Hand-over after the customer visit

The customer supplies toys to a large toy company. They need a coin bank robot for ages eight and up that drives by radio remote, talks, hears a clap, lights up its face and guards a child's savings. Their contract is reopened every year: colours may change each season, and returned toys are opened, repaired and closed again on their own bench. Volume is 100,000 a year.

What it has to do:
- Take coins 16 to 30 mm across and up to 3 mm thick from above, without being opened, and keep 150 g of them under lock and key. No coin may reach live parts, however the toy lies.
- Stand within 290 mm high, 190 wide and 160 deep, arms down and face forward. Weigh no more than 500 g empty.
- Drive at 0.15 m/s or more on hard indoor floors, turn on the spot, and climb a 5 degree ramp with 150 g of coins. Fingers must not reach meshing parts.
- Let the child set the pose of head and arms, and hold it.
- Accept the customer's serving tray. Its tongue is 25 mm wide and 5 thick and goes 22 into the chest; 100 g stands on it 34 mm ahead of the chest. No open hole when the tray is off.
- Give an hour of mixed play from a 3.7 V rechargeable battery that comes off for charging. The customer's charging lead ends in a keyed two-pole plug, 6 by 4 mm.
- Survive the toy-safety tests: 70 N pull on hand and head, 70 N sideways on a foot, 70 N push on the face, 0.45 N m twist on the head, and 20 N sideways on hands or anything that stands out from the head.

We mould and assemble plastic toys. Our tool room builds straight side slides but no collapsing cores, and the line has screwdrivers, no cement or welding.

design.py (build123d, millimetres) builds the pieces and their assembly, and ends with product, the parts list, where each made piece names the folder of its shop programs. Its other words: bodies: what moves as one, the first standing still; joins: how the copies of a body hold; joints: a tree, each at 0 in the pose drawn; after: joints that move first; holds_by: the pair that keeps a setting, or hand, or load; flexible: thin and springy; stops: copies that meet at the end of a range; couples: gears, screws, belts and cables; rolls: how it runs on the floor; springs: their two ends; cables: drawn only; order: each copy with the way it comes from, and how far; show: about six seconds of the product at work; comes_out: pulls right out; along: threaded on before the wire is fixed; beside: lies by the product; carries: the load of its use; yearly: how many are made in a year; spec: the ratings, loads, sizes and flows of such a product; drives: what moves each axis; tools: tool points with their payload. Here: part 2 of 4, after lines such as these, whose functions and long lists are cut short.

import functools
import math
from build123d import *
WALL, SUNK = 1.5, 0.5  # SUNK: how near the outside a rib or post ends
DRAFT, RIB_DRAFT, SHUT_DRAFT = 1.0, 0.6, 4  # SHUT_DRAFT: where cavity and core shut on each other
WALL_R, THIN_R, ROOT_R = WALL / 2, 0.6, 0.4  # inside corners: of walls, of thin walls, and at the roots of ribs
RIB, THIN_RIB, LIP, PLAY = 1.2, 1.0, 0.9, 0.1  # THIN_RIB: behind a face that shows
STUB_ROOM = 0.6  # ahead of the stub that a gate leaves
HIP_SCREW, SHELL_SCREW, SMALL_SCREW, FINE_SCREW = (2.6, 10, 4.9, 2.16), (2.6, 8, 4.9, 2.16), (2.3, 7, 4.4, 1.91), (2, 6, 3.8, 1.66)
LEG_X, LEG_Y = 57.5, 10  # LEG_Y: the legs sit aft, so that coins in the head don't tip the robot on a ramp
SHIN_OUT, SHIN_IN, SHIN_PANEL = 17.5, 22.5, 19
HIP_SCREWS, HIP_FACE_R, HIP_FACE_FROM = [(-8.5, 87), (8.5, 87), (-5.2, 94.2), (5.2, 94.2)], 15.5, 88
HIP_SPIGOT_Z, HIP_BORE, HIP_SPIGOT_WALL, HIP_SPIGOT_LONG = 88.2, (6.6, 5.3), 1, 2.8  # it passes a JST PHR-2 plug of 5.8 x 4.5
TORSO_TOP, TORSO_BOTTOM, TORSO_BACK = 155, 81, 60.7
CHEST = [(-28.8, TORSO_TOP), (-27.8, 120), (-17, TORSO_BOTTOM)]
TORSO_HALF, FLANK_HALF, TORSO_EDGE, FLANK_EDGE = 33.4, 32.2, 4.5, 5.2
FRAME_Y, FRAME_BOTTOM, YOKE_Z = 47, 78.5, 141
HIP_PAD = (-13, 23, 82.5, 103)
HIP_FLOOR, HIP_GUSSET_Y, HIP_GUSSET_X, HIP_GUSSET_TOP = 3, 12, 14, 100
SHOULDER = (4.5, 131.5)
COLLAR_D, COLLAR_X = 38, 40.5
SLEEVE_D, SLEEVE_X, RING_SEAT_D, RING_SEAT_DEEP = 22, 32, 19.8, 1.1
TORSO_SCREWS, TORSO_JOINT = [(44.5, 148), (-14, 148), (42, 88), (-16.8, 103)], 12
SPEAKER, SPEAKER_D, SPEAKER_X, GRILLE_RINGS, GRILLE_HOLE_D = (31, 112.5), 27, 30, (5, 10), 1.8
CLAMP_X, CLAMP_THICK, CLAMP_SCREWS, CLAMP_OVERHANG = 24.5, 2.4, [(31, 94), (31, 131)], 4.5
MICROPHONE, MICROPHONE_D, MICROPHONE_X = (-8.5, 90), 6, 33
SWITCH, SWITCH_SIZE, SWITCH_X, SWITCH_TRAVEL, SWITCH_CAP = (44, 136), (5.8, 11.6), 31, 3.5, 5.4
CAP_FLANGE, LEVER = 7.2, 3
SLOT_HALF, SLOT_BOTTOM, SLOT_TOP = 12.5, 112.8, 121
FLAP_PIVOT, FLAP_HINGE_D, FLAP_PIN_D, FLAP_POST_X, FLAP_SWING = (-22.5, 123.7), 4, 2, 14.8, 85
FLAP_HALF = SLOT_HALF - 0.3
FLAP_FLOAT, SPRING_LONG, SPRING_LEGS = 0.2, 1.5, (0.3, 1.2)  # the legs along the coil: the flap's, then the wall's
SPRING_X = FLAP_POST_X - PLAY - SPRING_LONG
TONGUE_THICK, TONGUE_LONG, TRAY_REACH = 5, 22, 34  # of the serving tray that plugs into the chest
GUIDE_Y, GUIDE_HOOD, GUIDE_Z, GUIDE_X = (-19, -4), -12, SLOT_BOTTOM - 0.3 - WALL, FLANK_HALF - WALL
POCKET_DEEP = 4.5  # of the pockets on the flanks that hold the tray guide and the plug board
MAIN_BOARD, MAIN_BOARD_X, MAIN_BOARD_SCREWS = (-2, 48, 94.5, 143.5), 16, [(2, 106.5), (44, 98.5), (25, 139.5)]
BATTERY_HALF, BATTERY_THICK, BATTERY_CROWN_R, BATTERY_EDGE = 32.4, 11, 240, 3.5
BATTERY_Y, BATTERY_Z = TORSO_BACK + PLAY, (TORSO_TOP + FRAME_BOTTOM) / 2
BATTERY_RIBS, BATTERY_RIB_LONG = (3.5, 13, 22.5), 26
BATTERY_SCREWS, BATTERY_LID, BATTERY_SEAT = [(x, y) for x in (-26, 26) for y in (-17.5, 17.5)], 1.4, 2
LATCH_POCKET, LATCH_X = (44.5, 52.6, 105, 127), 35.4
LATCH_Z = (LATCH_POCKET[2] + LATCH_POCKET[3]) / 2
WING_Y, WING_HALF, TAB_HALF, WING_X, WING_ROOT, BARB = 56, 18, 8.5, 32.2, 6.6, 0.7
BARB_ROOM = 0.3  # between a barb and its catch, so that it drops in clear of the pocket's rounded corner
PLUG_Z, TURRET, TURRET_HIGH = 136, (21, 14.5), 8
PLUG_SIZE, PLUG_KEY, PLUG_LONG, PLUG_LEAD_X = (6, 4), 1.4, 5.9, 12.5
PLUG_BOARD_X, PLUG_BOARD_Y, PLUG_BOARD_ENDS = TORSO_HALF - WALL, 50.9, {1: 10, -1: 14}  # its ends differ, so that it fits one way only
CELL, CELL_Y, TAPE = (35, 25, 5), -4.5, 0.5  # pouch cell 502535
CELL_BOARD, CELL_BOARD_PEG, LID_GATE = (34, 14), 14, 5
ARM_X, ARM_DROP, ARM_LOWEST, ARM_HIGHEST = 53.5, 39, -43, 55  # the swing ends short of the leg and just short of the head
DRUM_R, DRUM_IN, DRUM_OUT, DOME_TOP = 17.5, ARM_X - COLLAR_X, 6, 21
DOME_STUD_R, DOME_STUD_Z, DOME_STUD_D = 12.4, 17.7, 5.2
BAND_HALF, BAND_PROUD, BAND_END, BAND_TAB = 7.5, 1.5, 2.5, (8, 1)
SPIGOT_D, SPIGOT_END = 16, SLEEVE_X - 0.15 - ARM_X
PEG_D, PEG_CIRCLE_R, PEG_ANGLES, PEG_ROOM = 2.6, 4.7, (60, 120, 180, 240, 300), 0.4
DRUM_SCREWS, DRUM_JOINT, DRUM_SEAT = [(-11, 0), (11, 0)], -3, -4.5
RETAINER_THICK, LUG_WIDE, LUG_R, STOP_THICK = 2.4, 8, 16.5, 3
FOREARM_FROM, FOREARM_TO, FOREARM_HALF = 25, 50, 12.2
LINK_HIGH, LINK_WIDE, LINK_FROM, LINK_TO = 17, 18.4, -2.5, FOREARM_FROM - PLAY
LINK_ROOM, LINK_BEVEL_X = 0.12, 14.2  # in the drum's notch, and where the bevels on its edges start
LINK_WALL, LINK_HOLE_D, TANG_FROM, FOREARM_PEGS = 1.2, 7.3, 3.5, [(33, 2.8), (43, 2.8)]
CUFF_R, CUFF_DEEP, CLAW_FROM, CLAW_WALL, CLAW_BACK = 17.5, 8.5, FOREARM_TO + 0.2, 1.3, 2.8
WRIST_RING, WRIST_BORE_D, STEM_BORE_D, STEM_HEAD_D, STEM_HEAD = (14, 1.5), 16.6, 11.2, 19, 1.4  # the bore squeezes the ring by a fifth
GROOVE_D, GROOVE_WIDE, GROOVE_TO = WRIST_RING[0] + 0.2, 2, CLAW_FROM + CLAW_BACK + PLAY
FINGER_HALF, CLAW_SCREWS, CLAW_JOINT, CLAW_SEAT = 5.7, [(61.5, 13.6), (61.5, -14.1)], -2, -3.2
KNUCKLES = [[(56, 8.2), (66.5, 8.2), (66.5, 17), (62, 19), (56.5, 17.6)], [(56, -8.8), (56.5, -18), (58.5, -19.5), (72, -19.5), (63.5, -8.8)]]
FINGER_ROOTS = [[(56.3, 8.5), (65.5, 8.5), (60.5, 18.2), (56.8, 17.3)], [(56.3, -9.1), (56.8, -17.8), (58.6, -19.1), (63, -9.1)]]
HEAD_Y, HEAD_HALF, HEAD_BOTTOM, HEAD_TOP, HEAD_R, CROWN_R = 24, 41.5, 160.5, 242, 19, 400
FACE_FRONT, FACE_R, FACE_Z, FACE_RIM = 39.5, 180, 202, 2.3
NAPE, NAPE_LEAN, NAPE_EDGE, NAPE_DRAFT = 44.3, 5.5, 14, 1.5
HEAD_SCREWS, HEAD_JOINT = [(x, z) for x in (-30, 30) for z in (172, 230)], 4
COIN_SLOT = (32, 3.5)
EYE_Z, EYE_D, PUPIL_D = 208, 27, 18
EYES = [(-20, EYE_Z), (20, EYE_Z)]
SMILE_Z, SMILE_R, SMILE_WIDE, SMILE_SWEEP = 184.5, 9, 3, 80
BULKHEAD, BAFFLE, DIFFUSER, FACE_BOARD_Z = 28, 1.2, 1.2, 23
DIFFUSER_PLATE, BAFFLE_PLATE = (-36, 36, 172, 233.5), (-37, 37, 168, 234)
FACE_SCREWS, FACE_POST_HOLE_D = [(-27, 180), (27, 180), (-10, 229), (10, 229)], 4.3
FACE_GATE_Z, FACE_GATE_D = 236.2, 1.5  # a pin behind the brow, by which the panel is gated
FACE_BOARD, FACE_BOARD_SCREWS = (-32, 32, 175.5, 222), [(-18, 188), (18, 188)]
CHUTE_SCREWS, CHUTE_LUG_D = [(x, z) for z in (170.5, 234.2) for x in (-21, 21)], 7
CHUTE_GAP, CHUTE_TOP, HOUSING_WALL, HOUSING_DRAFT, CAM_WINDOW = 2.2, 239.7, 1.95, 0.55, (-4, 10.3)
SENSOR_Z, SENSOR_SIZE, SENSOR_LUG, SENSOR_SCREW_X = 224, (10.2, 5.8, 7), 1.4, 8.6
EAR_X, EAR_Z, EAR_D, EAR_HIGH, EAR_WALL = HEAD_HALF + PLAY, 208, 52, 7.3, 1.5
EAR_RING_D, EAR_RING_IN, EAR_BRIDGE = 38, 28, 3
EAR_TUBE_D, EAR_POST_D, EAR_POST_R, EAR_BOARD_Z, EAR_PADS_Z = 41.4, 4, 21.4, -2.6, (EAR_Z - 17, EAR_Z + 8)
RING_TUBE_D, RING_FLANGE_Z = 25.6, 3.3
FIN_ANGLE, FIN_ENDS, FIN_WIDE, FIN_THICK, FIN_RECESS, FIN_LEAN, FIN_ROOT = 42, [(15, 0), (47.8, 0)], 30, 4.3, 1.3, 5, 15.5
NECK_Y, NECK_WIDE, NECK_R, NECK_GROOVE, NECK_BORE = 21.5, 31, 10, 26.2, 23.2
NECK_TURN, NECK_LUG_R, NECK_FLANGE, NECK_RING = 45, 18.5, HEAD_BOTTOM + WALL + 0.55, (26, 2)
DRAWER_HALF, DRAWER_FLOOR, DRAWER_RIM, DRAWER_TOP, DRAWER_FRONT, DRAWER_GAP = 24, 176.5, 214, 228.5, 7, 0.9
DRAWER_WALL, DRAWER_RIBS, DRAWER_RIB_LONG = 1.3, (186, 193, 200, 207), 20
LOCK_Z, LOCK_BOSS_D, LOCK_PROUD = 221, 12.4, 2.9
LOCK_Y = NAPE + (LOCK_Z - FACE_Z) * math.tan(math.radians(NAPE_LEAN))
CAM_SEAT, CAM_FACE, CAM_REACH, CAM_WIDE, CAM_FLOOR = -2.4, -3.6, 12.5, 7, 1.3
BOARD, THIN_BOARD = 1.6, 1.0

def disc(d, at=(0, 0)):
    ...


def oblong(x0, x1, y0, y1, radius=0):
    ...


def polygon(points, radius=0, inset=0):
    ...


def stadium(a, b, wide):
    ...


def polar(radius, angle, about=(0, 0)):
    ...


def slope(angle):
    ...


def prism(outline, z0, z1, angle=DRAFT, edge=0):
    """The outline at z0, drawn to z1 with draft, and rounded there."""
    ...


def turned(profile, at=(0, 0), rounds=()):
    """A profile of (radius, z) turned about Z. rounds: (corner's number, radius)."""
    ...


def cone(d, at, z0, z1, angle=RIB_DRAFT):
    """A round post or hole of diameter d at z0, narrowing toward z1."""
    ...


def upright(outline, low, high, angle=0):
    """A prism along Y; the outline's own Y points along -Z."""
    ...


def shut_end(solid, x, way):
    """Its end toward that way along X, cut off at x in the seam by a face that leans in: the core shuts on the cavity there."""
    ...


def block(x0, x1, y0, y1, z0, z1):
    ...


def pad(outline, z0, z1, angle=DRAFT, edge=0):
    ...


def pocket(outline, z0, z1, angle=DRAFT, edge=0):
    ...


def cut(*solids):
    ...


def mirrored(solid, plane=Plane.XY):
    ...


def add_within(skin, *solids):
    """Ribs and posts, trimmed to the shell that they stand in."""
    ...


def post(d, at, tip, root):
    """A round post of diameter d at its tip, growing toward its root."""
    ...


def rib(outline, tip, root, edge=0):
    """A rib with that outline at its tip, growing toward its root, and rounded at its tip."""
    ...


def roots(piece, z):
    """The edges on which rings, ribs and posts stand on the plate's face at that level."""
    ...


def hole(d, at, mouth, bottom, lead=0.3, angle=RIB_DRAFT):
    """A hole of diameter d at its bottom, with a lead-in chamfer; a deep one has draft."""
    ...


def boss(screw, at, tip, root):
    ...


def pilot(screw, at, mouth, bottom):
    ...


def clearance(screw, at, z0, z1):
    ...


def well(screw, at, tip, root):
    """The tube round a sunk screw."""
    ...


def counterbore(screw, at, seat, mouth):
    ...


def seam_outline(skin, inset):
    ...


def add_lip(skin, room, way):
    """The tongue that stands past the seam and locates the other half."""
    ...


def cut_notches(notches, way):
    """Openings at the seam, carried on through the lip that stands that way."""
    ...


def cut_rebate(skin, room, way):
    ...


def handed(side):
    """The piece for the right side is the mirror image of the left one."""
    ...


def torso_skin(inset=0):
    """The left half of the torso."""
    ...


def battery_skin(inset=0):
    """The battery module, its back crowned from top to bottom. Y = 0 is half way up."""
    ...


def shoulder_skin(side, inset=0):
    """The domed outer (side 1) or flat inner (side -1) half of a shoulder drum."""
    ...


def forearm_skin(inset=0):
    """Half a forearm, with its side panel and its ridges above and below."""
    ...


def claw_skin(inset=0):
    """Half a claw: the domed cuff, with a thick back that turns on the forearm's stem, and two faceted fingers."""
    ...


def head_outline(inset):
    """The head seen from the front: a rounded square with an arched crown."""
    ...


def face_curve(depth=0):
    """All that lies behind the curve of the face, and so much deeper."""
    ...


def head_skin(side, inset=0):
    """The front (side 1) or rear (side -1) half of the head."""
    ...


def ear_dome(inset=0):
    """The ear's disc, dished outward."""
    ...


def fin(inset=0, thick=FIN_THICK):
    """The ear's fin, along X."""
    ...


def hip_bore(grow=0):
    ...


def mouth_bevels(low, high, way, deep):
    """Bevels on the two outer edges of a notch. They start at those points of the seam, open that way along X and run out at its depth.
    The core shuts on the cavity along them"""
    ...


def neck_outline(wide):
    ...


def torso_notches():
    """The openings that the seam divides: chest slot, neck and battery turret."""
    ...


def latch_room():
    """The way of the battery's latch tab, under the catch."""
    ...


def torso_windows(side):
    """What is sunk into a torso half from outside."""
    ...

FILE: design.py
def shoulder_stops():
    """Two ribs that the retainer's lug meets at the ends of the arm's swing."""
    stops = []
    for angle, way in ((-ARM_LOWEST, 1), (-ARM_HIGHEST, -1)):
        near, far = way * (LUG_WIDE / 2 + 0.02), way * (LUG_WIDE / 2 + STOP_THICK)
        stop = rib(oblong(SLEEVE_D / 2, COLLAR_D / 2 - 1, near, far), SLEEVE_X - RETAINER_THICK - 0.2, COLLAR_X)
        web = rib(oblong(SLEEVE_D / 2 - 3, SLEEVE_D / 2 + 1, near + way * 0.1, far - way * 0.1), SLEEVE_X + RING_SEAT_DEEP + 0.2, COLLAR_X)
        stops.append(stop.fuse(web).moved(Pos(*SHOULDER) * Rot(0, 0, angle)))
    return stops


def wall_pocket(y0, y1, z0, z1, wall):
    """A low, thin frame on the flank, with a lead-in for the end of a plate."""
    mouth = wall - POCKET_DEEP
    around = [oblong(y0 - grow, y1 + grow, z0 - grow, z1 + grow) for grow in (PLAY, PLAY + 0.2, PLAY + 0.15 + THIN_RIB)]
    return rib(around[2], mouth, wall + SUNK).cut(prism(around[0], mouth, wall + SUNK, RIB_DRAFT), prism(around[1], mouth, mouth + 1, 30))


def hip_frame():
    """The floor that the hip's screws draw on, and two gussets that tie it to the torso's bottom."""
    y, low = HIP_GUSSET_Y, TORSO_BOTTOM + WALL
    slant = Plane((0, low, HIP_GUSSET_X), z_dir=(0, -1, 1))
    gussets = [rib(oblong(k * y - RIB / 2, k * y + RIB / 2, TORSO_BOTTOM, HIP_GUSSET_TOP), HIP_GUSSET_X, COLLAR_X).split(slant) for k in (-1, 1)]
    floor = rib(oblong(-y, y, HIP_PAD[2] + 1, HIP_PAD[3] - 1), LEG_X - SHIN_IN - HIP_FLOOR, COLLAR_X)
    return [piece.moved(Pos(LEG_Y, 0)) for piece in (floor, *gussets)]


def make_torso_half(side):
    skin, trim, root = torso_skin(), torso_skin(SUNK), 36
    with BuildPart() as half:
        add(skin)
        cut(torso_skin(WALL))
        # Shoulder sleeve, flap post, the hip's frame, and pockets for the tray guide and the plug board
        add(post(SLEEVE_D, SHOULDER, SLEEVE_X, COLLAR_X - SUNK))
        fillet(roots(half, COLLAR_X - WALL), WALL_R)
        end = PLUG_BOARD_ENDS[side] / 2
        add_within(trim, *shoulder_stops(), post(4.2, FLAP_PIVOT, FLAP_POST_X, root), *hip_frame(),
                   wall_pocket(*GUIDE_Y, GUIDE_Z, GUIDE_Z + WALL, GUIDE_X),
                   wall_pocket(PLUG_BOARD_Y, PLUG_BOARD_Y + BOARD, PLUG_Z - end, PLUG_Z + end, PLUG_BOARD_X))
        if side > 0:
            add_within(trim, *[boss(SHELL_SCREW, at, TORSO_JOINT, root) for at in TORSO_SCREWS],
                       *[boss(SMALL_SCREW, at, MAIN_BOARD_X, root) for at in MAIN_BOARD_SCREWS],
                       *[boss(SMALL_SCREW, at, CLAMP_X, root) for at in CLAMP_SCREWS])
            # Seats for speaker, microphone and switch
            seat, flank = SPEAKER_D / 2, FLANK_HALF - WALL
            ring = [(seat - 1.6, root), (seat - 1.6, flank), (seat - 1.1, flank), (seat - 1.05, SPEAKER_X), (seat + 0.1, SPEAKER_X), (seat + 0.2, SPEAKER_X - 2.5),
                    (seat + 1.2, SPEAKER_X - 2.5), (seat + 1.3, flank), (seat + 1.8, flank), (seat + 1.9, root)]
            add_within(trim, turned(ring, SPEAKER, [(2, ROOT_R), (7, ROOT_R)]),
                       post(MICROPHONE_D + 2.6, MICROPHONE, MICROPHONE_X - 3, root),
                       rib(about_switch(CAP_FLANGE + 2.5, SWITCH_SIZE[1] + 2.5), SWITCH_X - 3, root))
            cut(cone(MICROPHONE_D - 0.3, MICROPHONE, MICROPHONE_X - 3, MICROPHONE_X, 0), cone(3, MICROPHONE, MICROPHONE_X - 1, root, 0))
            stroke = SWITCH_CAP + SWITCH_TRAVEL + 0.5
            pocket(about_switch(SWITCH_SIZE[0] + 0.3, SWITCH_SIZE[1] + 0.3), SWITCH_X - 3, SWITCH_X)
            pocket(about_switch(CAP_FLANGE + 0.3, SWITCH_CAP + SWITCH_TRAVEL + 2 * STUB_ROOM), SWITCH_X - 3, SWITCH_X + 1.25, RIB_DRAFT)
            pocket(about_switch(SWITCH_CAP + 0.4, stroke), SWITCH_X, root, 0)
            with BuildSketch(Plane.XY.offset(SPEAKER_X)):
                with Locations(SPEAKER):
                    Circle(GRILLE_HOLE_D / 2)
                    for radius in GRILLE_RINGS:
                        with PolarLocations(radius, 8):
                            Circle(GRILLE_HOLE_D / 2)
            extrude(amount=6, mode=Mode.SUBTRACT)
            cut(*[pilot(SHELL_SCREW, at, TORSO_JOINT, (TORSO_HALF if at[1] > YOKE_Z else FLANK_HALF) - WALL) for at in TORSO_SCREWS],
                *[pilot(SMALL_SCREW, at, MAIN_BOARD_X, 30.5) for at in MAIN_BOARD_SCREWS],
                *[pilot(SMALL_SCREW, at, CLAMP_X, 30.5) for at in CLAMP_SCREWS])
            add_lip(skin, torso_skin(WALL), -1)
        else:
            add_within(trim.fuse(block(-40, 70, 70, 160, -TORSO_JOINT, 1)), *[well(SHELL_SCREW, at, -TORSO_JOINT, root) for at in TORSO_SCREWS])
            cut(*[clearance(SHELL_SCREW, at, -TORSO_JOINT, 0) for at in TORSO_SCREWS])
            cut_rebate(skin, torso_skin(WALL), 1)
        cut(hole(SPIGOT_D + 0.2, SHOULDER, COLLAR_X, SLEEVE_X), cone(RING_SEAT_D, SHOULDER, SLEEVE_X, SLEEVE_X + RING_SEAT_DEEP, 0))
        cut(hole(FLAP_PIN_D + 0.2, FLAP_PIVOT, FLAP_POST_X, FLANK_HALF - WALL), *[clearance(HIP_SCREW, (y + LEG_Y, z), 30, root) for y, z in HIP_SCREWS])
        pocket(hip_bore(HIP_SPIGOT_WALL + PLAY / 2).moved(Pos(LEG_Y, 0)), 30, root, 0)
        cut_notches(torso_notches(), -1)
        cut(latch_room(), *torso_windows(side))
        handed(side)
    return half.part


def about_switch(wide, long):
    y, z = SWITCH
    return oblong(y - wide / 2, y + wide / 2, z - long / 2, z + long / 2)


def neck_flange():
    """The flange inside the head, with a lug behind that meets the head's stops."""
    with BuildSketch() as sketch:
        Circle(NECK_LUG_R)
        Polygon((0, 0), polar(2 * NECK_LUG_R, NECK_TURN - 90), polar(2 * NECK_LUG_R, 90 - NECK_TURN), align=None, mode=Mode.INTERSECT)
        Circle(NECK_WIDE / 2)
    return sketch.face()


def neck_layers():
    """Flange and groove for the torso, the collar that shows, then journal, flange and ring bead for the head: bottom, top and outline of each."""
    grip, collar, flange = WALL + 0.45, HEAD_BOTTOM - TORSO_TOP, NECK_FLANGE - TORSO_TOP
    bead = flange + WALL + NECK_RING[1] + 0.1
    return [(-grip - WALL, -grip, neck_outline(NECK_WIDE)), (-grip - 0.5, 0.5, neck_outline(NECK_GROOVE)), (0, collar, neck_outline(NECK_WIDE)),
            (collar - 0.5, bead + 0.5, disc(NECK_GROOVE)), (flange, flange + WALL, neck_flange()), (bead, bead + 1.3, disc(NECK_GROOVE + 1.4))]


def neck_core():
    """The wire passage up the neck."""
    layers = neck_layers()
    low, step, high = layers[0][0] - 1, layers[2][1] - 2, layers[-1][1] + 1
    return upright(neck_outline(NECK_BORE), low, step, RIB_DRAFT).fuse(upright(disc(NECK_BORE - 0.4), step, high, RIB_DRAFT))


def make_neck():
    """Y is up, from the top of the torso."""
    with BuildPart() as neck:
        for low, high, outline in neck_layers():
            reach = outline.bounding_box().max.X if low <= 0 else NECK_WIDE  # the square layers have draft fore and aft too
            layer = prism(oblong(-reach, reach, low, high), 0, NECK_LUG_R, RIB_DRAFT) & upright(outline, low - 1, high + 1)
            add([layer, mirrored(layer)])
        cut(neck_core(), *[upright(polygon([(k * (NECK_WIDE / 2 - 0.2), 0), (k * NECK_WIDE, -12), (k * NECK_WIDE, 12)]), 0, HEAD_BOTTOM - TORSO_TOP)
                           for k in (-1, 1)])  # the line down its front and back
    return neck.part


def make_chest_flap():
    """Drawn about its pivot. Its front is a flat close to the chest's curve; two ears stop it against the wall."""
    y, z = FLAP_PIVOT
    low, high = SLOT_BOTTOM + 0.7 - z, SLOT_TOP - 0.2 - z
    front = [(CHEST[1][0] + 1.05 - y, low), (CHEST[1][0] - 0.05 - y, high)]
    ear = [(front[0][0] + WALL + 0.3, low), (front[0][0] + WALL + 1.4, low), (front[1][0] + WALL + 1.9, high - 1),
           (front[1][0] + WALL + 0.5, high - 1)]
    with BuildPart() as flap:
        pad(polygon([front[0], (ear[1][0] + 0.15, low - 0.1), (ear[2][0] + 0.3, high), front[1]]), 0, FLAP_HALF, RIB_DRAFT)
        pad(stadium((ear[2][0] - 0.6, high - 0.6), (0, 0), 1.8), 0, FLAP_HALF, RIB_DRAFT)
        pad(polygon(ear), FLAP_HALF - 0.01, FLAP_POST_X - 0.2, 0)
        add(turned([(0, 0), (FLAP_PIN_D / 2 + 0.2, 0), (FLAP_PIN_D / 2, FLAP_POST_X + 2.2), (FLAP_PIN_D / 2 - 0.3, FLAP_POST_X + 2.5),
                    (0, FLAP_POST_X + 2.5)]))
        mirror(about=Plane.XY)
        # The hinge's barrel ends at the spring's coil on the left and at the post on the right, and so keeps the open flap in place
        add([cone(FLAP_HINGE_D, (0, 0), 0, end) for end in (SPRING_X, FLAP_FLOAT - FLAP_POST_X)])
    return flap.part


def tongue_room(grow=0):
    """The end of the tray's tongue, from the underside of the tray guide."""
    half, end, high = SLOT_HALF + 0.3 + grow, CHEST[1][0] + TONGUE_LONG + grow, SLOT_BOTTOM + TONGUE_THICK + 0.4 - GUIDE_Z + grow
    return prism(oblong(-half, half, GUIDE_HOOD - 1, end), 0, high).split(Plane((0, GUIDE_HOOD, 0), z_dir=(0, 1, -slope(SHUT_DRAFT))))


def make_tray_guide():
    """A shelf from flank to flank behind the chest slot, with a hood over the end of the tray's tongue. Z is up."""
    with BuildPart() as guide:
        pad(oblong(0.2 - GUIDE_X, GUIDE_X - 0.2, *GUIDE_Y, 1.5), 0, WALL, 0)
        add(tongue_room(RIB))
        cut(tongue_room())
    return guide.part


def make_switch_cap():
    """It sits over the switch's lever, and its flanges keep it behind the wall."""
    half, socket = SWITCH_CAP / 2, LEVER / 2 + 0.06
    with BuildPart() as cap:
        pad(oblong(-half, half, -half, half, 0.5), 0, 4.3, edge=0.4)
        pad(oblong(-CAP_FLANGE / 2, CAP_FLANGE / 2, 0.6 - half, half - 0.6), 0, 1)
        pocket(oblong(-socket, socket, -socket, socket), 0, LEVER, RIB_DRAFT)
    return cap.part


def make_speaker_clamp():
    """A strap over the speaker's magnet, with an arm that holds the switch in."""
    (y, low), (_, high) = CLAMP_SCREWS
    with BuildPart() as clamp:
        with BuildSketch() as strap:
            add(stadium(*CLAMP_SCREWS, 7))
            add(oblong(y, SWITCH[0] + CLAMP_OVERHANG, high - 2.5, SWITCH[1] + 7.5, 1.5))
            with Locations(SWITCH):
                RectangleRounded(2.4, 9.6, 0.5, mode=Mode.SUBTRACT)
            with Locations(*CLAMP_SCREWS):
                Circle(SMALL_SCREW[0] / 2 + 0.15, mode=Mode.SUBTRACT)
            with Locations(SPEAKER):
                Circle(6)
        extrude(amount=-CLAMP_THICK)
    return clamp.part


# Battery module. Z runs aft from the torso's back.

def wing_plane():
    """The inner face of a latch arm, which tapers toward its tip."""
    return Plane((WING_X, 0, 0), z_dir=(1, 0, slope(RIB_DRAFT)))


def battery_wing():
    """A latch arm on the +X side: a ribbed wing, and a tab with a barb that catches under the torso's pocket."""
    middle, catch = LATCH_Z - BATTERY_Z, LATCH_POCKET[1] - WALL - BARB_ROOM - BATTERY_Y
    wing, outside = WING_Y + 0.3 - BATTERY_Y, TORSO_HALF - PLAY
    with BuildPart() as latch:
        add(block(WING_X - 1, TORSO_HALF, middle - WING_HALF, middle + WING_HALF, wing, WING_ROOT))
        with BuildSketch(Plane.XZ.offset(-middle)):
            Polygon((WING_X, wing + 1), (WING_X, catch - 2.6), (outside, catch - 2.6), (TORSO_HALF + BARB, catch - 0.5), (TORSO_HALF + BARB, catch),
                    (outside, catch), (outside, wing + 1), align=None)
        extrude(amount=TAB_HALF, both=True)
        split(bisect_by=wing_plane())
        add(block(WING_X - 1, TORSO_HALF, middle - WING_HALF, middle + WING_HALF, WING_ROOT - WALL, WING_ROOT))
        with BuildSketch(Plane.YZ.offset(TORSO_HALF)):
            with Locations([(middle, z) for z in (-2.2, 1.2, 4.6)]):
                SlotOverall(2 * WING_HALF - 4, 1.6)
        extrude(amount=0.5)
    return latch.part


def wing_slits():
    """The wall is left out behind each latch arm, so that the arm bends over its whole length."""
    middle, half = LATCH_Z - BATTERY_Z, WING_HALF + 1.2
    return [prism(oblong(k * (WING_X - 3), k * (WING_X + 1), middle - half, middle + half), 0, WING_ROOT - WALL) for k in (-1, 1)]


def make_battery_shell():
    pegs = [(k * CELL_BOARD_PEG, PLUG_Z - BATTERY_Z) for k in (-1, 1)]
    with BuildPart() as shell:
        add(battery_skin())
        for y in BATTERY_RIBS:
            crown = BATTERY_THICK - y * y / (2 * BATTERY_CROWN_R)
            pad(stadium((-BATTERY_RIB_LONG / 2 + 2, y), (BATTERY_RIB_LONG / 2 - 2, y), 4), crown - 1, crown + 0.7, 5, 0.6)
        cut(battery_skin(WALL), *wing_slits())
        top = TORSO_TOP - BATTERY_Z - WALL - PLAY  # room for the stub of the lid's gate
        pocket(oblong(-LID_GATE / 2 - 1, LID_GATE / 2 + 1, top - 1, top + STUB_ROOM), 0, BATTERY_LID + PLAY, 2)
        add([battery_wing(), mirrored(battery_wing(), Plane.YZ)])
        # Posts for the lid's screws and for the protection board
        add_within(battery_skin(SUNK), *[boss(FINE_SCREW, at, BATTERY_SEAT + 1.2, 12) for at in BATTERY_SCREWS],
                   *[post(4.2, at, BATTERY_LID + THIN_BOARD, 12) for at in pegs])
        cut(*[pilot(FINE_SCREW, at, BATTERY_SEAT + 1.2, 8.8) for at in BATTERY_SCREWS],
            *[hole(2.1, at, BATTERY_LID + THIN_BOARD, 8.4) for at in pegs])
    return shell.part


def turret_outline(inset):
    wide, high = TURRET[0] / 2 - inset, TURRET[1] / 2 - inset
    return oblong(-wide, wide, PLUG_Z - BATTERY_Z - high, PLUG_Z - BATTERY_Z + high, 2.2 - inset)


def plug_outline(grow=0, height=0):
    """Two corners are cut off, so that the plug and the charging lead go in one way only."""
    x, low, high = PLUG_SIZE[0] / 2, height - PLUG_SIZE[1] / 2, height + PLUG_SIZE[1] / 2
    return polygon([(-x, low), (x, low), (x, high - PLUG_KEY), (x - PLUG_KEY, high), (PLUG_KEY - x, high), (-x, high - PLUG_KEY)], inset=-grow)


def battery_lid_wells():
    return [counterbore(FINE_SCREW, at, BATTERY_SEAT, 0) for at in BATTERY_SCREWS]


def make_battery_lid():
    plug = PLUG_Z - BATTERY_Z
    with BuildPart() as lid:
        pad(seam_outline(battery_skin(), WALL + PLAY), 0, BATTERY_LID, 2)
        pad(turret_outline(0), 0, -TURRET_HIGH, edge=0.5)
        add([cone(6.6, at, BATTERY_LID - 0.1, BATTERY_SEAT + 1.2, 0) for at in BATTERY_SCREWS])
        for k in (-1, 1):  # ribs beside the cell
            pad(oblong(k * (CELL[0] / 2 + 0.3), k * (CELL[0] / 2 + 0.3 + RIB), CELL_Y - 9, CELL_Y + 9), BATTERY_LID, BATTERY_LID + 3)
        fillet(roots(lid, 0) + roots(lid, BATTERY_LID), ROOT_R)
        add([cone(2, (k * CELL_BOARD_PEG, plug), BATTERY_LID, BATTERY_LID + 2.6, 0) for k in (-1, 1)])
        pocket(turret_outline(BATTERY_LID), BATTERY_LID, BATTERY_LID - TURRET_HIGH, edge=THIN_R)
        cut(prism(plug_outline(0.2, plug), 0, -TURRET_HIGH, 0), *battery_lid_wells(),
            *[clearance(FINE_SCREW, at, 0, 4) for at in BATTERY_SCREWS])
    return lid.part


# Arms. Shoulder and forearm are the same above and below, so both arms share them.
# The elbows are fixed and the claws swivel

def link_notch(x0, x1, way=1):
    half = LINK_HIGH / 2 + LINK_ROOM
    return prism(oblong(x0, x1, -half, half), 0, way * (LINK_WIDE / 2 + PLAY), RIB_DRAFT)


def link_saddle(x, tip, root):
    """A rib across a shell, notched for one end of the elbow link."""
    return rib(oblong(x - RIB / 2, x + RIB / 2, -DRUM_R, DRUM_R), tip, root).cut(link_notch(x - 2, x + 2, math.copysign(1, root)))


def link_keel(root):
    """A rib along the elbow link, from a shoulder shell's saddle through its screw post to its wall."""
    return rib(oblong(0, DRUM_R, -RIB / 2, RIB / 2), math.copysign(LINK_WIDE / 2 + 2 * PLAY, root), root)


def spigot_pegs():
    """Five of six places, so that the retainer fits one way only."""
    return [polar(PEG_CIRCLE_R, angle) for angle in PEG_ANGLES]


def peg_seats():
    """Three slots that point at the axis centre and clock the retainer, however the two mouldings shrink. The pegs between them have room all round."""
    slots = [[stadium(polar(PEG_CIRCLE_R - PEG_ROOM / 2, angle), polar(PEG_CIRCLE_R + PEG_ROOM / 2, angle), PEG_D + PLAY + 2 * lead) for lead in (0, 0.15)]
             for angle in PEG_ANGLES[::2]]
    return [*[prism(slot, SPIGOT_END, SPIGOT_END + WALL, 0).fuse(prism(mouth, SPIGOT_END, SPIGOT_END + 0.3, 45)) for slot, mouth in slots],
            *[hole(PEG_D + PEG_ROOM, at, SPIGOT_END, SPIGOT_END + WALL, 0.15) for at in spigot_pegs()[1::2]]]


def drum_notches(way):
    """Openings in the seam for the elbow link and for the band's tabs."""
    half = LINK_HIGH / 2 + LINK_ROOM
    bevels = mouth_bevels((LINK_BEVEL_X, -half), (LINK_BEVEL_X, half), 1, way * (LINK_WIDE / 2 + PLAY))
    return [link_notch(DRUM_SCREWS[1][0], DRUM_R + 3, way).fuse(bevels),
            block(-DRUM_R - 3, -DRUM_R + 2.5, -BAND_TAB[0] / 2 - PLAY, BAND_TAB[0] / 2 + PLAY, 0, way * (BAND_TAB[1] + 0.05))]


def make_shoulder_outer():
    skin, notches = shoulder_skin(1), drum_notches(1)
    with BuildPart() as shell:
        add(skin)
        stud = prism(disc(DOME_STUD_D), DOME_STUD_Z - 6, DOME_STUD_Z, 4, 2)
        with PolarLocations(DOME_STUD_R, 6):
            add(stud)
        cut(shoulder_skin(1, WALL))
        add_within(shoulder_skin(1, SUNK), link_saddle(0, LIP + 0.5, DOME_TOP), link_keel(DOME_TOP))
        fillet([e for e in shell.edges(Select.NEW) if e.length > 2 * RIB], ROOT_R)
        cut(*notches)
        cut_rebate(skin, shoulder_skin(1, WALL), 1)
        add([boss(SMALL_SCREW, at, DRUM_JOINT, 0) for at in DRUM_SCREWS])
        # Two fins on the front post fill the holes in link and forearm, which the inner shell's well fills on its side
        x, reach = DRUM_SCREWS[1][0], LINK_HOLE_D / 2 - 0.2
        add_within(shoulder_skin(1, SUNK), rib(oblong(x - reach, x + reach, -THIN_RIB / 2, THIN_RIB / 2), DRUM_OUT / 2, LINK_WIDE / 2 + SUNK),
                   *[post(2.1 * SMALL_SCREW[0] + 2 * -DRUM_JOINT * slope(RIB_DRAFT), at, 0, DOME_TOP) for at in DRUM_SCREWS])
        cut(*[pilot(SMALL_SCREW, at, DRUM_JOINT, 15) for at in DRUM_SCREWS])
    return shell.part


def shoulder_inner_holes():
    """What is sunk into the inner shoulder shell from the torso's side."""
    return [*[counterbore(SMALL_SCREW, at, DRUM_SEAT, -DRUM_IN) for at in DRUM_SCREWS], pilot(SHELL_SCREW, (0, 0), SPIGOT_END, SPIGOT_END + 8)]

def make_shoulder_inner():
    skin, radius = shoulder_skin(-1), SPIGOT_D / 2
    with BuildPart() as shell:
        add(skin)
        # The spigot that turns in the torso
        add(turned([(0, -DRUM_IN), (radius + 0.04, -DRUM_IN), (radius - 0.05, SPIGOT_END + 0.3), (radius - 0.35, SPIGOT_END), (0, SPIGOT_END)]))
        fillet(roots(shell, -DRUM_IN), ROOT_R)
        cut(shoulder_skin(-1, WALL), cone(SPIGOT_D - 2 * WALL, (0, 0), -DRUM_IN + WALL, SPIGOT_END + WALL))
        add(boss(SHELL_SCREW, (0, 0), SPIGOT_END + 9.4, SPIGOT_END + SUNK))
        add_within(shoulder_skin(-1, SUNK).fuse(cone(SPIGOT_D - 2 * SUNK, (0, 0), 1 - DRUM_IN, SPIGOT_END + SUNK)),
                   link_saddle(0, -LIP - 0.5, SPIGOT_END), link_keel(SPIGOT_END))
        add_lip(skin, shoulder_skin(-1, WALL), 1)
        cut_notches(drum_notches(-1), 1)
        add([well(SMALL_SCREW, at, DRUM_JOINT, -DRUM_IN + SUNK) for at in DRUM_SCREWS])
        cut(*shoulder_inner_holes(), *[clearance(SMALL_SCREW, at, DRUM_SEAT, DRUM_JOINT) for at in DRUM_SCREWS])
        cut(*peg_seats())
    return shell.part


def band_reliefs():
    """Room for the stubs of the shells' gates."""
    return [prism(oblong(-1.3, 1.3, k * (DRUM_R - 1), k * (DRUM_R + STUB_ROOM - PLAY / 2)), 0, WALL, SHUT_DRAFT) for k in (-1, 1)]


def make_shoulder_band():
    """Half the guard round the back of the drum, with a tab that the shoulder's seam traps."""
    inside, outside = DRUM_R + 0.05, DRUM_R + BAND_PROUD
    with BuildPart() as band:
        add(turned([(inside, 0), (inside + 0.09, BAND_HALF), (outside - 0.3, BAND_HALF), (outside, 0)], rounds=[(2, 0.7)]))
        with BuildSketch(Plane.XZ):
            with Locations((BAND_END - 20, 0)):
                SlotOverall(40, 2 * BAND_HALF + 0.6)
        extrude(amount=outside + 1, both=True, mode=Mode.INTERSECT)
        with BuildSketch():
            add(oblong(-inside - 0.5, DRUM_SCREWS[0][0], -BAND_TAB[0] / 2, BAND_TAB[0] / 2))
            with Locations(DRUM_SCREWS[0]):
                Circle(BAND_TAB[0] / 2)
                Circle(2.55, mode=Mode.SUBTRACT)
        extrude(amount=BAND_TAB[1])
        cut(*band_reliefs())
    return band.part


def link_bar(x0, x1, inset=0):
    """Half a square bar along X, so much inside the elbow link's skin."""
    half = LINK_HIGH / 2 - inset
    with BuildPart() as bar:
        pad(oblong(x0, x1, -half, half), 0, LINK_WIDE / 2 - inset, RIB_DRAFT)
        fillet(bar.faces().sort_by(Axis.Z)[-1].edges().filter_by(Axis.X), max(2.2 - inset, 0.5))
    return bar.part


def link_core():
    """The hollow for the forearm's tang, with a bevelled mouth."""
    half, deep, start = LINK_HIGH / 2 - LINK_WALL, LINK_WIDE / 2 - LINK_WALL, LINK_TO - 0.7
    mouth = LINK_TO + deep * slope(SHUT_DRAFT)
    room = link_bar(LINK_FROM - 1, mouth + 1, LINK_WALL).fuse(mouth_bevels((start, -half), (start, half), 1, deep - 1))
    return shut_end(shut_end(room, LINK_FROM, -1), mouth, 1)


def link_hole():
    """The shoulder's front screw post passes through it."""
    return cone(LINK_HOLE_D, DRUM_SCREWS[1], 0, LINK_WIDE, 0)


def make_elbow_link():
    """Half a square sleeve. The shoulder's shells close two of them on the forearm's tang."""
    with BuildPart() as link:
        add(shut_end(link_bar(LINK_FROM - 1, LINK_TO), LINK_FROM, -1))
        cut(link_core(), link_hole())
    return link.part


def wrist_bore(d, x0, x1):
    """The half of a round bar along X that lies above the seam."""
    return Solid.make_cylinder(d / 2, x1 - x0, Plane((x0, 0, 0), x_dir=(0, 1, 0), z_dir=(1, 0, 0)), 180)


def wrist_collar(d, x0, x1):
    """The same, with draft on both ends."""
    return prism(oblong(x0, x1, -d, d), 0, d, RIB_DRAFT) & wrist_bore(d, x0 - 1, x1 + 1)


def forearm_cores():
    """The hollows along the tang and the stem, and behind the side panel."""
    stem_end = GROOVE_TO + STEM_HEAD + STEM_BORE_D / 2 * slope(SHUT_DRAFT)
    return [shut_end(link_bar(TANG_FROM - 1, FOREARM_FROM + 3, 2 * LINK_WALL + PLAY), TANG_FROM, -1),
            shut_end(wrist_bore(STEM_BORE_D, FOREARM_TO - 3, stem_end + 1), stem_end, 1),
            prism(polygon([(29.5, -5.6), (47, -6.6), (47, 6.6), (29.5, 5.6)], 0.5), FOREARM_HALF - WALL - 0.1, FOREARM_HALF - SUNK, 3)]


def make_forearm_half():
    """Two of these locate on each other by their pegs. The shoulder's screws hold them shut at the tang, and the claw's at the stem."""
    roof = FOREARM_HALF - SUNK
    with BuildPart() as half:
        add(forearm_skin())
        # The tang in the elbow link, and the stem with its groove and head
        add(shut_end(link_bar(TANG_FROM - 1, FOREARM_FROM + 1, LINK_WALL + PLAY), TANG_FROM, -1))
        add([wrist_collar(WRIST_BORE_D - 2 * PLAY, FOREARM_TO - 1, GROOVE_TO - GROOVE_WIDE), wrist_bore(GROOVE_D, FOREARM_TO, GROOVE_TO + SUNK),
             wrist_collar(STEM_HEAD_D, GROOVE_TO, GROOVE_TO + STEM_HEAD)])
        cut(forearm_skin(WALL), *forearm_cores(), link_hole())
        # A web through the pegs and one through their sockets carry the shear between the halves when the arm is bent sideways
        (x0, across), (x1, _) = FOREARM_PEGS
        add([rib(stadium((x0 - 2.5, y), (x1 + 2.5, y), THIN_RIB), 0, roof + SUNK) for y in (-across, across)])
        for x, y in FOREARM_PEGS:
            add([turned([(0, -2.2), (0.85, -2.2), (1.15, -1.8), (1.2, 0), (1.33, roof + SUNK), (0, roof + SUNK)], (x, y)), post(4.4, (x, -y), 0, roof + SUNK)])
            cut(turned([(0, 0), (1.4, 0), (1.23, 0.2), (1.11, roof), (0, roof)], (x, -y)))
    return half.part


def claw_bore():
    """It opens out toward the seam, so that the halves close on the ring without nipping it."""
    x0, x1, half = CLAW_FROM - 1, CLAW_FROM + CLAW_BACK + 1, GROOVE_D / 2 + WRIST_RING[1] + 0.15
    room = wrist_bore(WRIST_BORE_D, x0, x1).fuse(prism(oblong(x0 - 1, x1, -half, half), 0, 2, 22))
    return shut_end(room, CLAW_FROM - WRIST_BORE_D / 2 * slope(SHUT_DRAFT), -1)


def claw_holes(side):
    """What is sunk into an inner claw half from outside."""
    return [counterbore(FINE_SCREW, at, -CLAW_SEAT, CUFF_R) for at in CLAW_SCREWS] if side < 0 else []


def make_claw_half(side, hand):
    """side: 1 the outer half, -1 the inner half with the screws. hand -1 gives its mirror image."""
    with BuildPart() as half:
        add(claw_skin())
        add([prism(polygon(facet), FINGER_HALF - 0.5, FINGER_HALF + high, 10) for facets, high in ((KNUCKLES, 0.4), (FINGER_ROOTS, 0.8)) for facet in facets])
        cut(claw_skin(CLAW_WALL), claw_bore())
        if side > 0:
            add([boss(FINE_SCREW, at, CLAW_JOINT, FINGER_HALF - SUNK) for at in CLAW_SCREWS])
            cut(*[pilot(FINE_SCREW, at, CLAW_JOINT, FINGER_HALF - CLAW_WALL) for at in CLAW_SCREWS])
        else:
            add([post(6.4, at, 0, FINGER_HALF - SUNK) for at in CLAW_SCREWS])
            cut(*claw_holes(side), *[hole(4.3, at, 0, -CLAW_JOINT, 0.15) for at in CLAW_SCREWS],
                *[clearance(FINE_SCREW, at, 0, FINGER_HALF) for at in CLAW_SCREWS])
        if hand < 0:
            mirror(about=Plane.XZ, mode=Mode.REPLACE)
    return half.part


def make_shoulder_retainer():
    """Keyed to the spigot by its pegs; its lug points away from the claw."""
    with BuildPart() as retainer:
        with BuildSketch():
            Circle(SLEEVE_D / 2)
            add(oblong(-LUG_R, 0, -LUG_WIDE / 2, LUG_WIDE / 2))
            Circle(SHELL_SCREW[0] / 2 + 0.15, mode=Mode.SUBTRACT)
        extrude(amount=-RETAINER_THICK)
        add([turned([(0, 0), (PEG_D / 2, 0), (PEG_D / 2, 1.6), (PEG_D / 2 - 0.3, 1.9), (0, 1.9)], at) for at in spigot_pegs()])
    return retainer.part


# Head. Z runs forward from the seam through the ears.

def ear_posts():
    """Seen from the side, about the ear's middle. One of the four stands under the fin."""
    u, v = polar(EAR_POST_R, FIN_ANGLE)
    return [(j * u, k * v) for j in (-1, 1) for k in (-1, 1)]


def ear_openings(way):
    """The half of the hole in each side wall that lies in one shell: round for the ear's tube, and notched for its posts."""
    with BuildSketch() as sketch:
        Circle(EAR_TUBE_D / 2 + 0.15)
        add([stadium((u, v), (u / 2, v + u / 2 * math.copysign(slope(SHUT_DRAFT), u * v)), EAR_POST_D + 0.3) for u, v in ear_posts()])
        split(bisect_by=Plane.YZ, keep=Keep.BOTTOM if way > 0 else Keep.TOP)
    return [prism(sketch.face(), x - 4, x + 4, 0).rotate(Axis.Y, 90).moved(Pos(0, EAR_Z)) for x in (1 - HEAD_HALF, HEAD_HALF - 1)]


def ear_pads(root):
    """Low ribs on the side walls, on which the ear boards bear."""
    return [rib(oblong(k * (EAR_X + EAR_BOARD_Z + 0.3), k * HEAD_HALF, z, z + THIN_RIB), math.copysign(2, root), root) for k in (-1, 1) for z in EAR_PADS_Z]


def head_notches(way):
    """The openings that the seam divides: coin slot, neck and ears."""
    axis, wide = (0, NECK_Y - HEAD_Y), NECK_GROOVE + 2 * PLAY
    with BuildSketch() as bearing:
        add(disc(wide, axis))
        if way > 0:  # ahead of the seam it opens out toward it
            x, z = polar(wide / 2, -SHUT_DRAFT, axis)
            mouth = x - z * slope(SHUT_DRAFT)
            add(polygon([(-x, z), (x, z), (mouth, 0), (-mouth, 0)]))
    neck = upright(bearing.face(), HEAD_BOTTOM - 1.5, HEAD_BOTTOM + 3.5)
    return [prism(oblong(-COIN_SLOT[0] / 2, COIN_SLOT[0] / 2, HEAD_TOP - 3, HEAD_TOP + 3), 0, way * COIN_SLOT[1] / 2, SHUT_DRAFT),
            neck.split(Plane.XY, Keep.TOP if way > 0 else Keep.BOTTOM), *ear_openings(way)]


def neck_fins(root):
    """Two fins that reach over the neck's flange and squeeze its ring by a fifth."""
    way, top = math.copysign(1, root), NECK_FLANGE + WALL
    ring = upright(disc(NECK_GROOVE + 1.6 * NECK_RING[1], (0, NECK_Y - HEAD_Y)), HEAD_BOTTOM, top + 5)
    flange = prism(oblong(-6, 6, HEAD_BOTTOM, top + 0.4), 0, HEAD_Y - NECK_Y + way * (NECK_LUG_R + 0.3), RIB_DRAFT)
    start = HEAD_Y - NECK_Y + way * 7.5
    return [rib(oblong(k * 2.4, k * (2.4 + THIN_RIB), HEAD_BOTTOM + 1, top + 2.6), start, root).cut(ring, flange) for k in (-1, 1)]


def light_window(grow):
    """The opening in the bulkhead round the baffle's cups."""
    with BuildSketch() as sketch:
        add(oblong(-35.5 - grow, 35.5 + grow, 184.5 - grow, 224 + grow, 8))
        add(oblong(-14 - grow, 14 + grow, 171 - grow, 190, 4))
    return sketch.face()


def face_recess():
    """The room ahead of the bulkhead, with the ledge that the face panel lies on."""
    floor = BULKHEAD + WALL
    ledge = rib(head_outline(FACE_RIM), floor, FACE_FRONT + 2).cut(face_curve(WALL))
    return rib(head_outline(FACE_RIM + 0.8), floor, FACE_FRONT + 2, WALL_R).fuse(ledge)


def head_front_holes():
    """The long posts are cored from behind the face."""
    floor = BULKHEAD + WALL
    return [*[post(3, at, HEAD_JOINT + 9.5, floor) for at in HEAD_SCREWS], *[post(2.5, at, CHUTE_GAP + 10, floor) for at in CHUTE_SCREWS]]


def make_head_front():
    skin = head_skin(1)
    with BuildPart() as shell:
        add(skin)
        pocket(head_outline(WALL), 0, BULKHEAD, RIB_DRAFT, WALL_R)
        cut(face_recess())
        pocket(light_window(ROOT_R), BULKHEAD - 1, BULKHEAD + 3, 0)
        # The stops for the neck's lug, and posts for the rear shell and for the coin chute
        add([rib(oblong(k * (NECK_WIDE / 2 + 0.4), k * NECK_LUG_R, HEAD_BOTTOM + 1, NECK_FLANGE + WALL), HEAD_Y - NECK_Y + 0.02, BULKHEAD + SUNK)
             for k in (-1, 1)])
        add(neck_fins(BULKHEAD + SUNK))
        add_within(head_skin(1, SUNK), *ear_pads(BULKHEAD + SUNK))
        add([boss(SHELL_SCREW, at, HEAD_JOINT, BULKHEAD + SUNK) for at in HEAD_SCREWS])
        add([boss(SMALL_SCREW, at, CHUTE_GAP + 1.5, BULKHEAD + SUNK) for at in CHUTE_SCREWS])
        cut(*[pilot(SHELL_SCREW, at, HEAD_JOINT, HEAD_JOINT + 8) for at in HEAD_SCREWS],
            *[pilot(SMALL_SCREW, at, CHUTE_GAP + 1.5, CHUTE_GAP + 8.5) for at in CHUTE_SCREWS])
        cut(*head_front_holes(), *[clearance(FINE_SCREW, at, BULKHEAD - 1, BULKHEAD + 3) for at in FACE_SCREWS])
        cut(cone(FACE_GATE_D + 2 * STUB_ROOM, (0, FACE_GATE_Z), BULKHEAD - 1, BULKHEAD + 3, 0))
        add_lip(skin, head_skin(1, WALL), -1)
        cut_notches(head_notches(1), -1)
    return shell.part


def drawer_opening():
    """The hole for the drawer, with a gap under it for a fingernail."""
    side, sill = DRAWER_HALF + 0.15, DRAWER_HALF - 2.5
    with BuildSketch() as sketch:
        add(oblong(-side, side, DRAWER_FLOOR - 0.1, DRAWER_TOP + 0.15, 0.5))
        add(oblong(-sill, sill, DRAWER_FLOOR - DRAWER_GAP, DRAWER_RIM))
    return rib(sketch.face(), 8 - NAPE, -NAPE - 8)


def head_rear_holes():
    return [counterbore(SHELL_SCREW, at, HEAD_JOINT - 1.8, -NAPE - 5) for at in HEAD_SCREWS]


def make_head_rear():
    skin, root = head_skin(-1), -NAPE - 6
    with BuildPart() as shell:
        add(skin)
        cut(head_skin(-1, WALL))
        # Screw wells, and two ribs that the lock's cam catches on
        add_within(head_skin(-1, SUNK).fuse(block(-36, 36, 165, 237, -1, HEAD_JOINT)),
                   *[well(SHELL_SCREW, at, HEAD_JOINT, root) for at in HEAD_SCREWS])
        add_within(head_skin(-1, SUNK), *neck_fins(root), *ear_pads(root),
                   *[rib(oblong(k * 1.5, k * (1.5 + THIN_RIB), DRAWER_TOP + 0.3, HEAD_TOP), -LOCK_Y - CAM_FACE - 0.15, root) for k in (-1, 1)])
        cut_rebate(skin, head_skin(-1, WALL), -1)
        cut(drawer_opening(), *head_notches(-1), *head_rear_holes(), *[clearance(SHELL_SCREW, at, 0, HEAD_JOINT) for at in HEAD_SCREWS])
    return shell.part


def smile(grow=0):
    with BuildSketch() as sketch:
        with Locations((0, SMILE_Z)):
            SlotArc(Edge.make_circle(SMILE_R, start_angle=270 - SMILE_SWEEP, end_angle=270 + SMILE_SWEEP), SMILE_WIDE + 2 * grow)
    return sketch.face()


def make_face_panel():
    """The dark panel, with windows for eyes and smile. Its posts pass through diffuser and baffle, which it holds down."""
    floor = BULKHEAD + WALL
    with BuildPart() as panel:
        pad(head_outline(FACE_RIM + PLAY), floor, FACE_FRONT + 1, 0)
        add(face_curve(), mode=Mode.INTERSECT)
        cut(face_curve(WALL))
        add_within(face_curve(SUNK), *[post(2 * FINE_SCREW[0], at, floor, FACE_FRONT) for at in FACE_SCREWS],
                   post(FACE_GATE_D, (0, FACE_GATE_Z), floor, FACE_FRONT))
        cut(*[pilot(FINE_SCREW, at, floor, FACE_FRONT - 1) & face_curve(WALL) for at in FACE_SCREWS])
        cut(*[cone(EYE_D + 0.2, at, floor, FACE_FRONT + 1, 0) for at in EYES])
        pocket(smile(PLAY), floor, FACE_FRONT + 1, 0)
    return panel.part


def make_diffuser():
    """A milky plate whose rings and smile stand flush in the face."""
    floor = BULKHEAD + WALL + BAFFLE
    top = floor + DIFFUSER
    with BuildPart() as diffuser:
        pad(oblong(*DIFFUSER_PLATE, 12), floor, top, 0)
        add([post(EYE_D - 0.1, at, FACE_FRONT + 0.5, top) for at in EYES])
        add(rib(smile(-0.05), FACE_FRONT, top))
        add(face_curve(), mode=Mode.INTERSECT)
        # A shoulder round each eye and a cross of ribs back the face panel against a thumb or a fall
        cross = [((0, SMILE_Z - 4), (0, EYE_Z + 17)), ((-EYE_D + 5, SMILE_Z + 4), (EYE_D - 5, SMILE_Z + 4))]
        add_within(face_curve(WALL + PLAY / 2), *[post(EYE_D + 1.8, at, FACE_FRONT, top) for at in EYES],
                   *[rib(stadium(*ends, 1), FACE_FRONT, top) for ends in cross])
        fillet(roots(diffuser, top), THIN_R)
        groove = [(PUPIL_D / 2 + 1.3, floor), (EYE_D / 2 - 1.2, floor), (EYE_D / 2 - 1.3, FACE_FRONT - 2.2), (PUPIL_D / 2 + 1.4, FACE_FRONT - 2.2)]
        cut(*[turned(groove, at, [(2, THIN_R), (3, THIN_R)]) for at in EYES], *[cone(PUPIL_D + 0.1, at, FACE_FRONT + 0.5, floor, -DRAFT) for at in EYES],
            *[cone(FACE_POST_HOLE_D, at, floor, top, 0) for at in FACE_SCREWS])
    return diffuser.part


def make_light_baffle():
    """Cups that keep each lamp's light to its own window, and the two dark pupils that stand in the eye rings."""
    floor = BULKHEAD + WALL
    top, mouth = floor + BAFFLE, ((-5.5, 179.5), (5.5, 179.5))
    with BuildPart() as baffle:
        pad(oblong(*BAFFLE_PLATE, 14), floor, top, 0)
        add([cone(PUPIL_D - 0.1, at, FACE_FRONT + 0.5, top, -DRAFT) for at in EYES])
        add(face_curve(), mode=Mode.INTERSECT)
        add([cone(EYE_D + 3.2, at, floor, FACE_BOARD_Z + PLAY, DRAFT) for at in EYES])
        pad(stadium(*mouth, 14), floor, FACE_BOARD_Z + PLAY, RIB_DRAFT)
        add([boss(SMALL_SCREW, at, FACE_BOARD_Z, floor) for at in FACE_BOARD_SCREWS])
        fillet(roots(baffle, floor), THIN_R)
        cut(*[rib(cup, floor, FACE_BOARD_Z, THIN_R) for cup in (*[disc(EYE_D + 0.5, at) for at in EYES], stadium(*mouth, 11.4))],
            *[prism(disc(PUPIL_D - 3, at), floor, FACE_FRONT - 2, RIB_DRAFT, WALL_R) for at in EYES])
        with BuildSketch(mode=Mode.PRIVATE) as windows:
            with Locations(*EYES):
                Circle(EYE_D / 2 - 0.5)
                Circle(PUPIL_D / 2 + 0.6, mode=Mode.SUBTRACT)
                Rectangle(1.5, EYE_D, mode=Mode.SUBTRACT)
            add(stadium(*mouth, 9.5))
            with Locations(*FACE_SCREWS):
                Circle(FACE_POST_HOLE_D / 2)
        cut(*[prism(window, floor, top, -DRAFT) for window in windows.faces()])
        cut(*[pilot(SMALL_SCREW, at, FACE_BOARD_Z, floor) for at in FACE_BOARD_SCREWS])
        # A web behind each of the pupils' bridges makes it 3 deep, against a thumb
        add([prism(oblong(x - 0.75, x + 0.75, z + k * (PUPIL_D / 2 - 1.3), z + k * (EYE_D / 2 + 0.8)), floor, top - 3, RIB_DRAFT)
             for x, z in EYES for k in (-1, 1)])
    return baffle.part


def housing_outline(grow=0, whole=True):
    """The room for the drawer's box, and above it a narrower one whose shoulders lie over the box's rim."""
    side, upper = DRAWER_HALF + 0.25, DRAWER_HALF - DRAWER_WALL - 0.4
    floor, rim, roof = DRAWER_FLOOR - 0.15, DRAWER_RIM + 0.4, DRAWER_TOP + 0.5
    right = [(side, floor), (side, rim), (upper, rim), (upper, roof)][:4 if whole else 2]
    return polygon(right + [(-x, z) for x, z in reversed(right)], 0.9, -grow)


def housing_nose(wall=0):
    """It reaches ahead of the coins' way, round the drawer's front."""
    return prism(housing_outline(wall, False), CHUTE_GAP, DRAWER_FRONT + 0.4 + wall, HOUSING_DRAFT, THIN_R)


def coin_way():
    """It starts under the housing's roof, and so opens into the drawer's room."""
    half = COIN_SLOT[0] / 2 + 0.5
    return upright(oblong(-half, half, -CHUTE_GAP, CHUTE_GAP, WALL_R), DRAWER_TOP, CHUTE_TOP + 1, -RIB_DRAFT)


def sensor_outline(grow=0):
    wide, high = SENSOR_SIZE[0] / 2 + grow, SENSOR_SIZE[1] / 2 + grow
    return oblong(-wide, wide, -high, high)


def make_coin_chute():
    """A flat tube from the slot into a closed housing round the drawer, which keeps the coins from the electrics.
    Its widest gap is the window for the lock's cam, which no coin of 16 or more passes."""
    half, front, back, lug = COIN_SLOT[0] / 2 + 1.9, CHUTE_GAP + WALL, -NAPE - 4, CHUTE_LUG_D / 2
    (_, low), _, _, (x, high) = CHUTE_SCREWS
    sensor_post, sensor_seat = (SENSOR_SCREW_X, SENSOR_Z), CHUTE_GAP + PLAY + SENSOR_SIZE[2]
    with BuildPart() as chute:
        pad(housing_outline(HOUSING_WALL), CHUTE_GAP, back, HOUSING_DRAFT)
        add(head_skin(-1, WALL + 0.3).fuse(block(-30, 30, low, high, 0, front)), mode=Mode.INTERSECT)
        pad(housing_outline(HOUSING_WALL), CHUTE_GAP, front, 0)
        add(housing_nose(RIB))
        fillet(roots(chute, front), THIN_R)
        pad(oblong(-half, half, DRAWER_TOP + 1, CHUTE_TOP), CHUTE_GAP, -front, RIB_DRAFT)
        fillet(chute.edges().filter_by(Axis.X).sort_by_distance((0, DRAWER_TOP, -front))[0], WALL_R)
        pad(oblong(-half, half, DRAWER_TOP, CHUTE_TOP), CHUTE_GAP, front, 0)
        # Lugs, each with a ring that finds its post in the head
        pad(oblong(-x - lug, x + lug, DRAWER_TOP - lug, high + lug, lug - PLAY), CHUTE_GAP, front, 0)
        for k in (-1, 1):
            pad(stadium((k * x, low), (k * x, DRAWER_FLOOR), CHUTE_LUG_D), CHUTE_GAP, front, 0)
        add([cone(CHUTE_LUG_D - 0.3, at, front, front + 1.2) for at in CHUTE_SCREWS])
        cut(*[hole(2.1 * SMALL_SCREW[0] + 0.2, at, front + 1.2, front) for at in CHUTE_SCREWS])
        add(boss(FINE_SCREW, sensor_post, sensor_seat, front))
        pocket(housing_outline(), CHUTE_GAP, back, -HOUSING_DRAFT)
        cut(housing_nose(), coin_way(), pilot(FINE_SCREW, sensor_post, sensor_seat, front))
        # Two pads stop the drawer, clear of its gate's stub
        add([rib(oblong(k * 12, k * 18, DRAWER_RIM - 3, DRAWER_RIM + 0.8), DRAWER_FRONT + 0.02, DRAWER_FRONT + 1) for k in (-1, 1)])
        pocket(sensor_outline(PLAY).moved(Pos(0, SENSOR_Z)), CHUTE_GAP, front, 0)
        pocket(oblong(*CAM_WINDOW, DRAWER_TOP, high), -LOCK_Y - CAM_FACE + 2.3, back, -DRAFT)
        cut(*[clearance(SMALL_SCREW, at, CHUTE_GAP, front) for at in CHUTE_SCREWS])
    return chute.part


def ring_windows(grow):
    """The ear's two arcs of light, with a bridge between them at each end."""
    with BuildSketch() as sketch:
        Circle(EAR_RING_D / 2 + grow)
        Circle(EAR_RING_IN / 2 - grow, mode=Mode.SUBTRACT)
        Rectangle(EAR_D, EAR_BRIDGE - 2 * grow, mode=Mode.SUBTRACT)
    return sketch.faces()


def make_ear(side):
    """The fin lies along X. Fin, tube and posts all stand on the outer ring, so that the two bridges carry only the middle cap."""
    tube, posts = EAR_TUBE_D / 2, [polar(EAR_POST_R, math.degrees(math.atan2(v, u)) - FIN_ANGLE) for u, v in ear_posts()]
    rim = EAR_D / 2
    run_out = turned([(0, -5), (rim - 3.5, -5), (rim - 3.5, 4.75), (rim + 3, 5.6), (rim + 3, 10), (0, 10)])  # the fin's face runs out into the ring
    with BuildPart() as ear:
        add(fin().cut(fin(EAR_WALL, FIN_RECESS), cone(EAR_D - 1.5, (0, 0), -5, 2.5, 0), run_out))
        add(ear_dome())
        cut(ear_dome(EAR_WALL), *[prism(arc, 2, EAR_HIGH + 1, 0) for arc in ring_windows(PLAY)])
        # The tube passes through the head's wall to the lamp board; webs tie it to the rim, and a keel to the fin
        room = ear_dome(SUNK).fuse(cone(EAR_D - 1, (0, 0), 0, EAR_BOARD_Z, 0))
        web, keel = (rib(oblong(tube - SUNK, rim, -half, half), PLAY, EAR_HIGH) for half in (THIN_RIB / 2, RIB))
        webs = [math.degrees(math.atan2(v, u)) for u, v in posts] + [-32, -16, 16, 32]
        add_within(room, turned([(tube - 1.1, EAR_BOARD_Z), (tube - 0.15, EAR_BOARD_Z), (tube, EAR_HIGH), (tube - 1.25, EAR_HIGH)]),
                   *[post(EAR_POST_D, at, EAR_BOARD_Z, EAR_HIGH) for at in posts], *[web.rotate(Axis.Z, angle) for angle in webs], keel)
        cut(*[pilot(FINE_SCREW, at, EAR_BOARD_Z, RING_FLANGE_Z) for at in posts])
        handed(side)
    return ear.part


def make_light_ring():
    """Two milky arcs right over the lamps, on a flange under the ear's bridges; its tube stands on the lamp board and props the ear's cap."""
    tube, flange = RING_TUBE_D / 2, EAR_RING_D / 2
    with BuildPart() as ring:
        add(turned([(tube - 1.1, EAR_BOARD_Z), (tube - 0.1, EAR_BOARD_Z), (tube, RING_FLANGE_Z), (flange, RING_FLANGE_Z), (flange, EAR_HIGH),
                    (tube - 1, EAR_HIGH)]))
        add(ear_dome(EAR_WALL + 0.05).fuse(cone(EAR_D, (0, 0), EAR_BOARD_Z, 1, 0)), mode=Mode.INTERSECT)
        add_within(ear_dome(), *[prism(arc, RING_FLANGE_Z, EAR_HIGH + 1, 0) for arc in ring_windows(0)])
    return ring.part


# Drawer and lock. The drawer's X runs across, Y aft from the head's seam, and Z is the height.

def drawer_back(depth=0):
    """The plane of the head's back, its normal pointing out."""
    return Plane((0, NAPE, FACE_Z), x_dir=(-1, 0, 0), z_dir=(0, 1, -slope(NAPE_LEAN))).offset(-depth)


def lock_frame():
    """Z along the lock's axis, pointing out, and Y up."""
    return Plane((0, LOCK_Y, LOCK_Z), x_dir=(-1, 0, 0), z_dir=(0, 1, 0)).location


def drawer_room(wall):
    room = prism(oblong(wall - DRAWER_HALF, DRAWER_HALF - wall, wall - DRAWER_FRONT, NAPE + 8, 3 - wall), DRAWER_RIM, DRAWER_FLOOR + wall, RIB_DRAFT)
    return room.split(drawer_back(wall), Keep.BOTTOM)
